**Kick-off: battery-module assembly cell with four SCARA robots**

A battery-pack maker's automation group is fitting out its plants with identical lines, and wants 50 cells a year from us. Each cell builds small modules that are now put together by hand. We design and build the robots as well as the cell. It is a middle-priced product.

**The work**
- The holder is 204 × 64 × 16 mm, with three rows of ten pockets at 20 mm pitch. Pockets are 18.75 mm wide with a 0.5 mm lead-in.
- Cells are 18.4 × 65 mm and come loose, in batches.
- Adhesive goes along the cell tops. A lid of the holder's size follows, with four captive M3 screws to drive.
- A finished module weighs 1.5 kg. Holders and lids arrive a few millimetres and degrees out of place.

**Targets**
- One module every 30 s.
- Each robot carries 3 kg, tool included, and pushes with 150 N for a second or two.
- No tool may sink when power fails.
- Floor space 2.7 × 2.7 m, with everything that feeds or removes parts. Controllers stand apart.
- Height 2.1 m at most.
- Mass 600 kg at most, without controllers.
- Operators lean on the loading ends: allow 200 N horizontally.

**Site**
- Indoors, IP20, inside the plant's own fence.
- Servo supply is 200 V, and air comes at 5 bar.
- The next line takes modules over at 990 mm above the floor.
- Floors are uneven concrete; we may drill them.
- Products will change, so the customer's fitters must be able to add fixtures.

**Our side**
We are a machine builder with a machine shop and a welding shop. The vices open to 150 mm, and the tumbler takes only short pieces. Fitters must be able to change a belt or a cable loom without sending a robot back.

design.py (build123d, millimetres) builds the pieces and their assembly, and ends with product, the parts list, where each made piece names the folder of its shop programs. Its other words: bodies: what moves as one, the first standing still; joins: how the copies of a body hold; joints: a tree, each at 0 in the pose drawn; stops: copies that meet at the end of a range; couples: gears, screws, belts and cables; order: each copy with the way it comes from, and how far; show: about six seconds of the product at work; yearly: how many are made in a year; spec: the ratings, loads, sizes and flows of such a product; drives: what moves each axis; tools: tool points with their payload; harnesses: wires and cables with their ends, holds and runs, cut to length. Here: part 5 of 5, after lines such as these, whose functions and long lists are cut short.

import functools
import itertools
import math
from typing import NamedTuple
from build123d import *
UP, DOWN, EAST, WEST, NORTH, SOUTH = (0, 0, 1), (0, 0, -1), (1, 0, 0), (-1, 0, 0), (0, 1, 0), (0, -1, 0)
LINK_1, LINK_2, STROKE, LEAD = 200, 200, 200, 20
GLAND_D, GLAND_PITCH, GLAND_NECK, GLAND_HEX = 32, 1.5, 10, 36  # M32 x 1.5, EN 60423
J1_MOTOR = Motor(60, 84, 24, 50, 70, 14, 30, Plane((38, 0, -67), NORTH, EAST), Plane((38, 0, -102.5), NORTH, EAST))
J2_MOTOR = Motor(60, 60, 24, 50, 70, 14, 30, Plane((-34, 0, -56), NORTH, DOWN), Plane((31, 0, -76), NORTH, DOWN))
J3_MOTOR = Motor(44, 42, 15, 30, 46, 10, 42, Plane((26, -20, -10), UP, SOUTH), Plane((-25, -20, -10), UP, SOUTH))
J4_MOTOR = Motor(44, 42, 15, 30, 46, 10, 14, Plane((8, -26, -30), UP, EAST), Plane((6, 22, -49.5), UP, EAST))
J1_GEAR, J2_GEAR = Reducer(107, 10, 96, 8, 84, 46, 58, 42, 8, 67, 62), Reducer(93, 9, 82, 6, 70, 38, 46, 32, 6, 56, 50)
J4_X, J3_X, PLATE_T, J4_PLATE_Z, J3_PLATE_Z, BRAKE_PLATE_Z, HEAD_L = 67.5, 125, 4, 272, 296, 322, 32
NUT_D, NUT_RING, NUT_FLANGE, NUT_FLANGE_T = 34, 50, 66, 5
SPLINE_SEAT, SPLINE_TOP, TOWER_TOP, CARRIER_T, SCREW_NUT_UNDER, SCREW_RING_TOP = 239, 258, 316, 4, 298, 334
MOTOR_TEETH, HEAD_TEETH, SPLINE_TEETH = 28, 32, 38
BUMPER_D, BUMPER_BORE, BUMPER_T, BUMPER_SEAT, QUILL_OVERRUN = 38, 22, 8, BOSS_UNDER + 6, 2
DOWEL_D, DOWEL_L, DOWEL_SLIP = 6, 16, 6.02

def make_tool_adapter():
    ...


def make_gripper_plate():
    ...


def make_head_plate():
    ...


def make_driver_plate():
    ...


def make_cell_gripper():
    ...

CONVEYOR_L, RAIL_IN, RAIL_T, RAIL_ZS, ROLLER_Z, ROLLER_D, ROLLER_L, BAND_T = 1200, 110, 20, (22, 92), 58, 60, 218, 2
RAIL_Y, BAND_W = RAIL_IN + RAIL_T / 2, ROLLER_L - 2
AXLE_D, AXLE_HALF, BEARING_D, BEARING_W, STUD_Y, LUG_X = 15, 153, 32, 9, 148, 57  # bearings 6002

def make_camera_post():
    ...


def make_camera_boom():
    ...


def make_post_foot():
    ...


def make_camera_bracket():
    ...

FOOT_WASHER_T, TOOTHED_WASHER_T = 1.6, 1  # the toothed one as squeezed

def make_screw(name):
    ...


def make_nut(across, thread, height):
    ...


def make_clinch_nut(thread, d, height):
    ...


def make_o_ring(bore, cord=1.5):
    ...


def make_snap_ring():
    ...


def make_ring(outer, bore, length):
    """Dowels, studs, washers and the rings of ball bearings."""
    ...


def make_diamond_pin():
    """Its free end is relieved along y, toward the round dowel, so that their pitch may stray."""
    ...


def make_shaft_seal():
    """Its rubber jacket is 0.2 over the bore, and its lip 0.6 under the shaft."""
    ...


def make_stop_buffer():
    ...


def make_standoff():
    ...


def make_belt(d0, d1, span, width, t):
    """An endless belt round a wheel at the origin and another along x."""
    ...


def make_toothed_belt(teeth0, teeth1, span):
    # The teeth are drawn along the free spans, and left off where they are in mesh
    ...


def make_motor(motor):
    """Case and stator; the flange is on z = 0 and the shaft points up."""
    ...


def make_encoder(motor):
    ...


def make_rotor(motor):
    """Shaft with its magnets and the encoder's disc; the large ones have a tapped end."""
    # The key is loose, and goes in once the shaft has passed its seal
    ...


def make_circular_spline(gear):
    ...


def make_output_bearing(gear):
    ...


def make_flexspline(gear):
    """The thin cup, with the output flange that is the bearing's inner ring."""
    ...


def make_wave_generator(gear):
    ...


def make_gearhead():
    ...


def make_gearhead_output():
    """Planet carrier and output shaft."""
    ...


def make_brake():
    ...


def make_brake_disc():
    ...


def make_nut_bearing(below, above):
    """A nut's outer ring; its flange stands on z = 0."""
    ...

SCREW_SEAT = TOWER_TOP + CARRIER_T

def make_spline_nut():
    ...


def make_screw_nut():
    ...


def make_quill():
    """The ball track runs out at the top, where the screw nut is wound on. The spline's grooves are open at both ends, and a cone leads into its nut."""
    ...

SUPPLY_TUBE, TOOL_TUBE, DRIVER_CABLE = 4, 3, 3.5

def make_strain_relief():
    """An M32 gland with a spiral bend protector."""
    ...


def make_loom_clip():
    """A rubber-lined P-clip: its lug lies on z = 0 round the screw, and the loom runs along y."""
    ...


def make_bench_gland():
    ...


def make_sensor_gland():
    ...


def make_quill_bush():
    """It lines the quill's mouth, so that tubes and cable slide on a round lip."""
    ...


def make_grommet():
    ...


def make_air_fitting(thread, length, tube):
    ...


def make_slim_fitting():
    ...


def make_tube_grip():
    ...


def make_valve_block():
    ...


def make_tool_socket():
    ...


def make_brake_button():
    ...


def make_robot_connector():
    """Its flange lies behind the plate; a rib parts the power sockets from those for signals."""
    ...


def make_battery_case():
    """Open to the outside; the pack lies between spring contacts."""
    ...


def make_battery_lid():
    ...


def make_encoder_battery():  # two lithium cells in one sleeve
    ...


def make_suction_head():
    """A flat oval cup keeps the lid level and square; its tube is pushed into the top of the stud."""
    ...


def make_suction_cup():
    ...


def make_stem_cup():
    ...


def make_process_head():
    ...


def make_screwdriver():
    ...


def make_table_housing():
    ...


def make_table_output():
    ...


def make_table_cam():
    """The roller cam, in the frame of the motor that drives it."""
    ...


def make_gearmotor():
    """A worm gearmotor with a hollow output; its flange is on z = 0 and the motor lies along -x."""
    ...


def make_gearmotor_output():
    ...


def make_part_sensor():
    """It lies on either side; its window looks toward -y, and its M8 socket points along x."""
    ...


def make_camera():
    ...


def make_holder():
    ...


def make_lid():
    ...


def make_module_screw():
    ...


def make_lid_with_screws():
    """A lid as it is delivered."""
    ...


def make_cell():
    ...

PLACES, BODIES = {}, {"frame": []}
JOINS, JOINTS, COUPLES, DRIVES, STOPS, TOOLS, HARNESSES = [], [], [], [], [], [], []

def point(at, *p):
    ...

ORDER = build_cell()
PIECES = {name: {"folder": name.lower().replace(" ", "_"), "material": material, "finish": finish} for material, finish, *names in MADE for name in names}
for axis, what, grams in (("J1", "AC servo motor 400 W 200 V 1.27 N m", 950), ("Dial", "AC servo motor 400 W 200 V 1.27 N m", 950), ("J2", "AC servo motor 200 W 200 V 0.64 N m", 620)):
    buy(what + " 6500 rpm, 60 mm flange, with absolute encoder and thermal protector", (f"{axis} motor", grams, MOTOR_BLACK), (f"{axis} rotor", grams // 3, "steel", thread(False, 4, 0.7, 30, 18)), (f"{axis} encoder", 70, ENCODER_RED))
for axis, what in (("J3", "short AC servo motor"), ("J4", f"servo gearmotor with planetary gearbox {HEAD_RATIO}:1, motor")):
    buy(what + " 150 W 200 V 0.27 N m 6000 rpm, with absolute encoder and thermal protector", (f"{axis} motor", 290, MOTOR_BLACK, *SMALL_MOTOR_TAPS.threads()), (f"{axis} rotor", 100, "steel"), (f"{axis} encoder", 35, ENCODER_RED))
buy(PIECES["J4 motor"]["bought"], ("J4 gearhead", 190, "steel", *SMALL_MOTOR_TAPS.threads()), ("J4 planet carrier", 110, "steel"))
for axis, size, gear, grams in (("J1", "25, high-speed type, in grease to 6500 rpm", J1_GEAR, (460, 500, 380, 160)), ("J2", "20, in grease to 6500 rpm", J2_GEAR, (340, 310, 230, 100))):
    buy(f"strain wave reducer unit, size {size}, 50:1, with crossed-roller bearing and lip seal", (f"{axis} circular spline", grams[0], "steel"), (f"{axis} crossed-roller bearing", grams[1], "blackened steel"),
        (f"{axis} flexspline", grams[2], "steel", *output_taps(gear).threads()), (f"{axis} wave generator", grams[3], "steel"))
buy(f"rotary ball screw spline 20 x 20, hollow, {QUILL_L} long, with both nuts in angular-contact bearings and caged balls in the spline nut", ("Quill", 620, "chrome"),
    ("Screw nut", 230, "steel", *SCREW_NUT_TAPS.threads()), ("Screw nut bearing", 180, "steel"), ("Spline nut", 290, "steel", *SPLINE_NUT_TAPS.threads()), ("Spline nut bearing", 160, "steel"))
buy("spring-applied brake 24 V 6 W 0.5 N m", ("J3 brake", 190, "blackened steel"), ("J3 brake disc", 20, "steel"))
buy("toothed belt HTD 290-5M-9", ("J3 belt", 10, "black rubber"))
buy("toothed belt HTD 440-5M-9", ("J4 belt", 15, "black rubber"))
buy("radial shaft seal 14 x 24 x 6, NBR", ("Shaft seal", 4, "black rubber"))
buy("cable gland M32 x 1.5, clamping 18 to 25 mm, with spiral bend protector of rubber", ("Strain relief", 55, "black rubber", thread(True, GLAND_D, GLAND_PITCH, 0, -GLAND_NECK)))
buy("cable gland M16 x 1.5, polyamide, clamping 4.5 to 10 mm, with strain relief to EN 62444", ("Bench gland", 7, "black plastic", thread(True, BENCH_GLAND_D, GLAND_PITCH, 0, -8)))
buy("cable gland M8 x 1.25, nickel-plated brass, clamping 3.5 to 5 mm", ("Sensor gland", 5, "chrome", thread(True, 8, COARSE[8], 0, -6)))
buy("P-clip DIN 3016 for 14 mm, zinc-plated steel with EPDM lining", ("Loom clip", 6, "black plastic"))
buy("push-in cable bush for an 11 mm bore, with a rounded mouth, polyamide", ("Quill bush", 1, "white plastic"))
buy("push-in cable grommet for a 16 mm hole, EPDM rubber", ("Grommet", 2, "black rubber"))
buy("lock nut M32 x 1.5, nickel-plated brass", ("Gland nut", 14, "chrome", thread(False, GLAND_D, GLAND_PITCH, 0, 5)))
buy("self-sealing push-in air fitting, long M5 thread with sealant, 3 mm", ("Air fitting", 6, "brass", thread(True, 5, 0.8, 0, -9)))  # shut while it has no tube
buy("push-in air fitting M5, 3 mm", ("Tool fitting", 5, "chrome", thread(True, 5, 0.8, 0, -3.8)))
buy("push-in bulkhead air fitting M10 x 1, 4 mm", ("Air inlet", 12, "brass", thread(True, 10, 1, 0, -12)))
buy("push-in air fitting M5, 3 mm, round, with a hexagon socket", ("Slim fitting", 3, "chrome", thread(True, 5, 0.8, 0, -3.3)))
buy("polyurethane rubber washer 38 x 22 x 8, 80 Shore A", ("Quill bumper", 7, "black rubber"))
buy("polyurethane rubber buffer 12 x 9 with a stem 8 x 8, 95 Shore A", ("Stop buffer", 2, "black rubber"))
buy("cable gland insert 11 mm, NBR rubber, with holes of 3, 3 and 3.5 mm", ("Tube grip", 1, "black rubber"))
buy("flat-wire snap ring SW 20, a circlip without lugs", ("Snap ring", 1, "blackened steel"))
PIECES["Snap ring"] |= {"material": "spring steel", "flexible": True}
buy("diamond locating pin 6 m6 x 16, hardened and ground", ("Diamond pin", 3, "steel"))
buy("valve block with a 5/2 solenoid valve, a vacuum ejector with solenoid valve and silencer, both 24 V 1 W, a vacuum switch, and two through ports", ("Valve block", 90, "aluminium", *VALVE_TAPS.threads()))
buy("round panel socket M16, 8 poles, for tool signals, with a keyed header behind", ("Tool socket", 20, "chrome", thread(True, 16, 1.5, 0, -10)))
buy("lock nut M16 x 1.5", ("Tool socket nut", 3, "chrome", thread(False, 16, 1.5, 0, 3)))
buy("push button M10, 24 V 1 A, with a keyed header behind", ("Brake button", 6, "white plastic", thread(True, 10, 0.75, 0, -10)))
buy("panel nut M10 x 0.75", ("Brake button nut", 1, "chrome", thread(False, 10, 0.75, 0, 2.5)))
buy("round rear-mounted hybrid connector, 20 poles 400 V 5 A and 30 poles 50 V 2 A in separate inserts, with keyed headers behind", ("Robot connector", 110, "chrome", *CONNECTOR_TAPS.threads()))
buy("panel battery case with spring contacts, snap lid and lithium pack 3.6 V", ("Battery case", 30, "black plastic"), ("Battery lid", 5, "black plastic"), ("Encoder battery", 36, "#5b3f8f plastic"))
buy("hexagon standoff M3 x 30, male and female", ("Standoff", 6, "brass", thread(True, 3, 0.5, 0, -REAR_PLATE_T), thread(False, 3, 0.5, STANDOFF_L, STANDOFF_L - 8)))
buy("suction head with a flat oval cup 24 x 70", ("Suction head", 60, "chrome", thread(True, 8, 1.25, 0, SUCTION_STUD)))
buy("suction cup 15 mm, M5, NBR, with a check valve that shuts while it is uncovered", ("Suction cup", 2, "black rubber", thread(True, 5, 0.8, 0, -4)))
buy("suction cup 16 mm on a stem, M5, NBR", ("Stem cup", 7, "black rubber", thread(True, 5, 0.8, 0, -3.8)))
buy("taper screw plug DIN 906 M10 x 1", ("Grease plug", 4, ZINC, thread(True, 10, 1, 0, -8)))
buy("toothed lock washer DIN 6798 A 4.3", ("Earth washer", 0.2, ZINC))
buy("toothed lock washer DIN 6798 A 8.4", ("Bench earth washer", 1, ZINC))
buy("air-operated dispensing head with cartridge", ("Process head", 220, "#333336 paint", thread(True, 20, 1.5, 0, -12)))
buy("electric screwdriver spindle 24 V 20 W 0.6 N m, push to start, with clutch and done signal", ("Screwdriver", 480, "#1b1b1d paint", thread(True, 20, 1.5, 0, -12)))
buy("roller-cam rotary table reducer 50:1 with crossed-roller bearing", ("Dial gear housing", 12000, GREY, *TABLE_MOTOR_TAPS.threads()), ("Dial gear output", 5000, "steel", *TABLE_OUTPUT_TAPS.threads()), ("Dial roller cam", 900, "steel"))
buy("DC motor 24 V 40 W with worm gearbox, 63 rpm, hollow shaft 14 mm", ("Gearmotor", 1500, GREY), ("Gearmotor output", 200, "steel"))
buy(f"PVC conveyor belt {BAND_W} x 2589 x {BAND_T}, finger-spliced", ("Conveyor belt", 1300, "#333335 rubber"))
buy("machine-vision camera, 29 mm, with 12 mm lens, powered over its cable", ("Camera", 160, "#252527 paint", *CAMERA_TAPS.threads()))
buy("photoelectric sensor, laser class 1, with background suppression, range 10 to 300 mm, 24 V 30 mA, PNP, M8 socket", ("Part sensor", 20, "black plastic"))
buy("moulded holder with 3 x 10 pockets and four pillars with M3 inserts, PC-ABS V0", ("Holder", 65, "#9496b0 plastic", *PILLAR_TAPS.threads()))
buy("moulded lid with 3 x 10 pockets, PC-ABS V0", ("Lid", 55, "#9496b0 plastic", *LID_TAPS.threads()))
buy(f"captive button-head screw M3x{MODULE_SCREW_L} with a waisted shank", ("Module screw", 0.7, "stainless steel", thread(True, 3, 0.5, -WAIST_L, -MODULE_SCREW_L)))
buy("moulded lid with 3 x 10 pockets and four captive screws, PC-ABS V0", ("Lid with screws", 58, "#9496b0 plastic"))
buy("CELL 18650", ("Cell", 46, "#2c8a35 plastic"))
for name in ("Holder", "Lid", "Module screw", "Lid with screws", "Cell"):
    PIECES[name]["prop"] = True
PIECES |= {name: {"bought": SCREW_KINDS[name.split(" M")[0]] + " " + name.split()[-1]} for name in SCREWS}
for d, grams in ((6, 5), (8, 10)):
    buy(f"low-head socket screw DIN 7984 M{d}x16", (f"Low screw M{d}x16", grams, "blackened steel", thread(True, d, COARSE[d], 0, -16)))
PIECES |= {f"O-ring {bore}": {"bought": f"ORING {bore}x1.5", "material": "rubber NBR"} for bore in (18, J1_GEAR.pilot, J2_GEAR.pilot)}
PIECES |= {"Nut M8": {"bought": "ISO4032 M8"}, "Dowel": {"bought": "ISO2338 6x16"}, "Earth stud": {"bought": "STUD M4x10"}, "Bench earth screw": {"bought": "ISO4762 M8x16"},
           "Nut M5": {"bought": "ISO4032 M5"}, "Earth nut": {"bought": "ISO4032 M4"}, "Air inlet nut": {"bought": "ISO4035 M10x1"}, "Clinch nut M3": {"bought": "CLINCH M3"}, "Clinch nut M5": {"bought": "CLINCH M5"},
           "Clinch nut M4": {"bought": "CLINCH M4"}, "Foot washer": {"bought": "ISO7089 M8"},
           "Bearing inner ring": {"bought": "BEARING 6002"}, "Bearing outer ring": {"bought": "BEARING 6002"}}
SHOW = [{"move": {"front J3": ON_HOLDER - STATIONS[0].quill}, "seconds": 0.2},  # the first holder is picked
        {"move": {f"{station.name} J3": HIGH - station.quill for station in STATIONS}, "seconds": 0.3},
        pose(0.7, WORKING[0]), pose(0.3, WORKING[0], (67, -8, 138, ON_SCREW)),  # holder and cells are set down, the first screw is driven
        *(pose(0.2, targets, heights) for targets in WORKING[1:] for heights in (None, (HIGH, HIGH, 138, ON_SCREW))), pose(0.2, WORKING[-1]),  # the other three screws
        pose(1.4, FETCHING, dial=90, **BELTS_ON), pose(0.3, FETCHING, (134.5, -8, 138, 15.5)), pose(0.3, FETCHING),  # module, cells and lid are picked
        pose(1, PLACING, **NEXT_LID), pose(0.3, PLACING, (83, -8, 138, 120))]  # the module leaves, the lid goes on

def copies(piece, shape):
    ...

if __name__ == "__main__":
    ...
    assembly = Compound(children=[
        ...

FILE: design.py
        *copies("Tool adapter", make_tool_adapter()),  # Tool adapter
        *copies("Gripper plate", make_gripper_plate()),  # Gripper plate
        *copies("Cell gripper", make_cell_gripper()),  # Cell gripper
        *copies("Head plate", make_head_plate()),  # Head plate
        *copies("Driver plate", make_driver_plate()),  # Driver plate
        *copies("Post foot", make_post_foot()),  # Post foot
        *copies("Camera post", make_camera_post()),  # Camera post
        *copies("Camera boom", make_camera_boom()),  # Camera boom
        *copies("Camera bracket", make_camera_bracket()),  # Camera bracket
        *copies("Dial gear housing", make_table_housing()),  # Dial gear housing
        *copies("Dial gear output", make_table_output()),  # Dial gear output
        *copies("Dial roller cam", make_table_cam()),  # Dial roller cam
        *copies("Dial motor", make_motor(J1_MOTOR)),  # Dial motor
        *copies("Dial rotor", make_rotor(J1_MOTOR)),  # Dial rotor
        *copies("Dial encoder", make_encoder(J1_MOTOR)),  # Dial encoder
        *copies("Grommet", make_grommet()),  # Grommet
        *copies("Bench earth washer", make_ring(15, 8.4, TOOTHED_WASHER_T)),  # Bench earth washer
        *copies("Bench earth screw", make_screw("Screw M8x16")),  # Bench earth screw
        *copies("Dowel", make_ring(DOWEL_D + 0.01, 0, DOWEL_L)),  # Dowel
        *copies("Diamond pin", make_diamond_pin()),  # Diamond pin
        *copies("Clinch nut M5", make_clinch_nut(5, 8.7, 2)),  # Clinch nut M5
        *copies("Bearing inner ring", make_ring(20.4, AXLE_D, BEARING_W)),  # Bearing inner ring
        *copies("Bearing outer ring", make_ring(BEARING_D, 20.5, BEARING_W)),  # Bearing outer ring
        *copies("Gearmotor", make_gearmotor()),  # Gearmotor
        *copies("Gearmotor output", make_gearmotor_output()),  # Gearmotor output
        *copies("Conveyor belt", make_belt(ROLLER_D, ROLLER_D, CONVEYOR_L, BAND_W, BAND_T)),  # Conveyor belt
        *copies("Nut M8", make_nut(13, 8, 6.8)),  # Nut M8
        *copies("Part sensor", make_part_sensor()),  # Part sensor
        *copies("Sensor gland", make_sensor_gland()),  # Sensor gland
        *copies("Cell", make_cell()),  # Cell
        *copies("Holder", make_holder()),  # Holder
        *copies("Lid", make_lid()),  # Lid
        *copies("Module screw", make_module_screw()),  # Module screw
        *copies("Lid with screws", make_lid_with_screws()),  # Lid with screws
        *copies("Shaft seal", make_shaft_seal()),  # Shaft seal
        *copies("J1 motor", make_motor(J1_MOTOR)),  # J1 motor
        *copies("J1 rotor", make_rotor(J1_MOTOR)),  # J1 rotor
        *copies("J1 encoder", make_encoder(J1_MOTOR)),  # J1 encoder
        *copies("O-ring 67", make_o_ring(67)),  # O-ring 67
        *copies("J1 circular spline", make_circular_spline(J1_GEAR)),  # J1 circular spline
        *copies("J1 crossed-roller bearing", make_output_bearing(J1_GEAR)),  # J1 crossed-roller bearing
        *copies("J1 flexspline", make_flexspline(J1_GEAR)),  # J1 flexspline
        *copies("J1 wave generator", make_wave_generator(J1_GEAR)),  # J1 wave generator
        *copies("O-ring 18", make_o_ring(18)),  # O-ring 18
        *copies("Grease plug", make_screw("Set screw M10x8")),  # Grease plug
        *copies("J2 motor", make_motor(J2_MOTOR)),  # J2 motor
        *copies("J2 rotor", make_rotor(J2_MOTOR)),  # J2 rotor
        *copies("J2 encoder", make_encoder(J2_MOTOR)),  # J2 encoder
        *copies("O-ring 56", make_o_ring(56)),  # O-ring 56
        *copies("J2 circular spline", make_circular_spline(J2_GEAR)),  # J2 circular spline
        *copies("J2 crossed-roller bearing", make_output_bearing(J2_GEAR)),  # J2 crossed-roller bearing
        *copies("J2 flexspline", make_flexspline(J2_GEAR)),  # J2 flexspline
        *copies("J2 wave generator", make_wave_generator(J2_GEAR)),  # J2 wave generator
        *copies("Spline nut bearing", make_nut_bearing(13, NUT_FLANGE_T)),  # Spline nut bearing
        *copies("Spline nut", make_spline_nut()),  # Spline nut
        *copies("J4 motor", make_motor(J4_MOTOR)),  # J4 motor
        *copies("J4 rotor", make_rotor(J4_MOTOR)),  # J4 rotor
        *copies("J4 encoder", make_encoder(J4_MOTOR)),  # J4 encoder
        *copies("J4 gearhead", make_gearhead()),  # J4 gearhead
        *copies("J4 planet carrier", make_gearhead_output()),  # J4 planet carrier
        *copies("J4 belt", make_toothed_belt(HEAD_TEETH, SPLINE_TEETH, LINK_2 - J4_X)),  # J4 belt
        *copies("J3 motor", make_motor(J3_MOTOR)),  # J3 motor
        *copies("J3 rotor", make_rotor(J3_MOTOR)),  # J3 rotor
        *copies("J3 encoder", make_encoder(J3_MOTOR)),  # J3 encoder
        *copies("Screw nut bearing", make_nut_bearing(4, SCREW_RING_TOP - SCREW_SEAT)),  # Screw nut bearing
        *copies("Screw nut", make_screw_nut()),  # Screw nut
        *copies("J3 belt", make_toothed_belt(MOTOR_TEETH, MOTOR_TEETH, LINK_2 - J3_X)),  # J3 belt
        *copies("J3 brake", make_brake()),  # J3 brake
        *copies("J3 brake disc", make_brake_disc()),  # J3 brake disc
        *copies("Quill", make_quill()),  # Quill
        *copies("Snap ring", make_snap_ring()),  # Snap ring
        *copies("Quill bumper", make_ring(BUMPER_D, BUMPER_BORE, BUMPER_T)),  # Quill bumper
        *copies("Stop buffer", make_stop_buffer()),  # Stop buffer
        *copies("Clinch nut M3", make_clinch_nut(3, 6.3, 1.5)),  # Clinch nut M3
        *copies("Earth stud", make_ring(4, 0, 10)),  # Earth stud
        *copies("Earth washer", make_ring(8, 4.3, TOOTHED_WASHER_T)),  # Earth washer
        *copies("Earth nut", make_nut(7, 4, 3.2)),  # Earth nut
        *copies("Tool socket", make_tool_socket()),  # Tool socket
        *copies("Tool socket nut", make_nut(19, 16, 3)),  # Tool socket nut
        *copies("Brake button", make_brake_button()),  # Brake button
        *copies("Brake button nut", make_nut(13, 10, 2.5)),  # Brake button nut
        *copies("Valve block", make_valve_block()),  # Valve block
        *copies("Air fitting", make_air_fitting(5, 9, TOOL_TUBE)),  # Air fitting
        *copies("Strain relief", make_strain_relief()),  # Strain relief
        *copies("Gland nut", make_nut(GLAND_HEX, GLAND_D, 5)),  # Gland nut
        *copies("Loom clip", make_loom_clip()),  # Loom clip
        *copies("Clinch nut M4", make_clinch_nut(4, 7.9, 2)),  # Clinch nut M4
        *copies("Bench gland", make_bench_gland()),  # Bench gland
        *copies("Quill bush", make_quill_bush()),  # Quill bush
        *copies("Foot washer", make_ring(16, 8.4, FOOT_WASHER_T)),  # Foot washer
        *copies("Robot connector", make_robot_connector()),  # Robot connector
        *copies("Air inlet", make_air_fitting(10, 12, SUPPLY_TUBE)),  # Air inlet
        *copies("Air inlet nut", make_nut(16, 10, 5)),  # Air inlet nut
        *copies("Battery case", make_battery_case()),  # Battery case
        *copies("Battery lid", make_battery_lid()),  # Battery lid
        *copies("Encoder battery", make_encoder_battery()),  # Encoder battery
        *copies("Standoff", make_standoff()),  # Standoff
        *copies("Tube grip", make_tube_grip()),  # Tube grip
        *copies("Stem cup", make_stem_cup()),  # Stem cup
        *copies("Tool fitting", make_air_fitting(5, 3.8, TOOL_TUBE)),  # Tool fitting
        *copies("Suction cup", make_suction_cup()),  # Suction cup
        *copies("Slim fitting", make_slim_fitting()),  # Slim fitting
        *copies("Process head", make_process_head()),  # Process head
        *copies("Suction head", make_suction_head()),  # Suction head
        *copies("Screwdriver", make_screwdriver()),  # Screwdriver
        *copies("Nut M5", make_nut(8, 5, 4.7)),  # Nut M5
        *copies("Camera", make_camera()),  # Camera
        *copies("Button screw M8x30", make_screw("Button screw M8x30")),  # Button screw M8x30
        *copies("Screw M8x30", make_screw("Screw M8x30")),  # Screw M8x30
        *copies("Screw M5x16", make_screw("Screw M5x16")),  # Screw M5x16
        *copies("Button screw M8x16", make_screw("Button screw M8x16")),  # Button screw M8x16
        *copies("Screw M8x50", make_screw("Screw M8x50")),  # Screw M8x50
        *copies("Sunk screw M5x16", make_screw("Sunk screw M5x16")),  # Sunk screw M5x16
        *copies("Button screw M5x25", make_screw("Button screw M5x25")),  # Button screw M5x25
        *copies("Button screw M5x12", make_screw("Button screw M5x12")),  # Button screw M5x12
        *copies("Stud M8x120", make_screw("Stud M8x120")),  # Stud M8x120
        *copies("Screw M5x40", make_screw("Screw M5x40")),  # Screw M5x40
        *copies("Screw M8x55", make_screw("Screw M8x55")),  # Screw M8x55
        *copies("Screw M8x25", make_screw("Screw M8x25")),  # Screw M8x25
        *copies("Screw M4x12", make_screw("Screw M4x12")),  # Screw M4x12
        *copies("Screw M5x35", make_screw("Screw M5x35")),  # Screw M5x35
        *copies("Screw M5x25", make_screw("Screw M5x25")),  # Screw M5x25
        *copies("Low screw M8x16", make_screw("Low screw M8x16")),  # Low screw M8x16
        *copies("Sunk screw M3x8", make_screw("Sunk screw M3x8")),  # Sunk screw M3x8
        *copies("Set screw M5x3", make_screw("Set screw M5x3")),  # Set screw M5x3
        *copies("Screw M3x10", make_screw("Screw M3x10")),  # Screw M3x10
        *copies("Set screw M4x6", make_screw("Set screw M4x6")),  # Set screw M4x6
        *copies("Screw M4x25", make_screw("Screw M4x25")),  # Screw M4x25
        *copies("Sunk screw M4x12", make_screw("Sunk screw M4x12")),  # Sunk screw M4x12
        *copies("Screw M4x50", make_screw("Screw M4x50")),  # Screw M4x50
        *copies("Screw M4x6", make_screw("Screw M4x6")),  # Screw M4x6
        *copies("Screw M4x10", make_screw("Screw M4x10")),  # Screw M4x10
        *copies("Button screw M4x16", make_screw("Button screw M4x16")),  # Button screw M4x16
        *copies("Screw M4x35", make_screw("Screw M4x35")),  # Screw M4x35
        *copies("Screw M4x40", make_screw("Screw M4x40")),  # Screw M4x40
        *copies("Screw M3x16", make_screw("Screw M3x16")),  # Screw M3x16
        *copies("Screw M3x25", make_screw("Screw M3x25")),  # Screw M3x25
        *copies("Low screw M6x16", make_screw("Low screw M6x16")),  # Low screw M6x16
        *copies("Stud M4x16", make_screw("Stud M4x16")),  # Stud M4x16
        *copies("Button screw M3x8", make_screw("Button screw M3x8")),  # Button screw M3x8
        *copies("Button screw M4x10", make_screw("Button screw M4x10")),  # Button screw M4x10
        *copies("Screw M3x6", make_screw("Screw M3x6")),  # Screw M3x6
        *copies("Screw M4x20", make_screw("Screw M4x20")),  # Screw M4x20
        *copies("Set screw M5x5", make_screw("Set screw M5x5")),  # Set screw M5x5
        *copies("Set screw M4x5", make_screw("Set screw M4x5")),  # Set screw M4x5
        *copies("Set screw M5x12", make_screw("Set screw M5x12")),  # Set screw M5x12
        *copies("Button screw M8x25", make_screw("Button screw M8x25")),  # Button screw M8x25
        *copies("Button screw M5x30", make_screw("Button screw M5x30")),  # Button screw M5x30
    ])

product = {
    "name": "Battery-module cell with four SCARA robots",
    "yearly": 50,
    "pieces": PIECES, "bodies": BODIES, "joins": JOINS, "joints": JOINTS, "stops": STOPS, "couples": COUPLES,
    "drives": DRIVES, "tools": TOOLS, "harnesses": HARNESSES, "order": ORDER, "show": SHOW,
    "spec": {"grams": 500000,  # four robots of 19 kg; the rest of the cell's mass is an estimate
             "volts": 200, "ip": 20,
             "loads": [{"on": tool["on"], "newtons": 150, "way": UP, "at": tool["at"]} for tool in TOOLS],  # the most that a quill pushes, for a second or two
             # The cell gripper's 0.8 bar is vacuum, and its air flows from the cups to the fitting
             "flows": [{"of": "air", "bar": 0.8, "bore": 2, "in": point(PLACES["Slim fitting"][0], 0, 0, 2), "out": point(PLACES["Suction cup"][0], 0, 0, -5)}]},
}
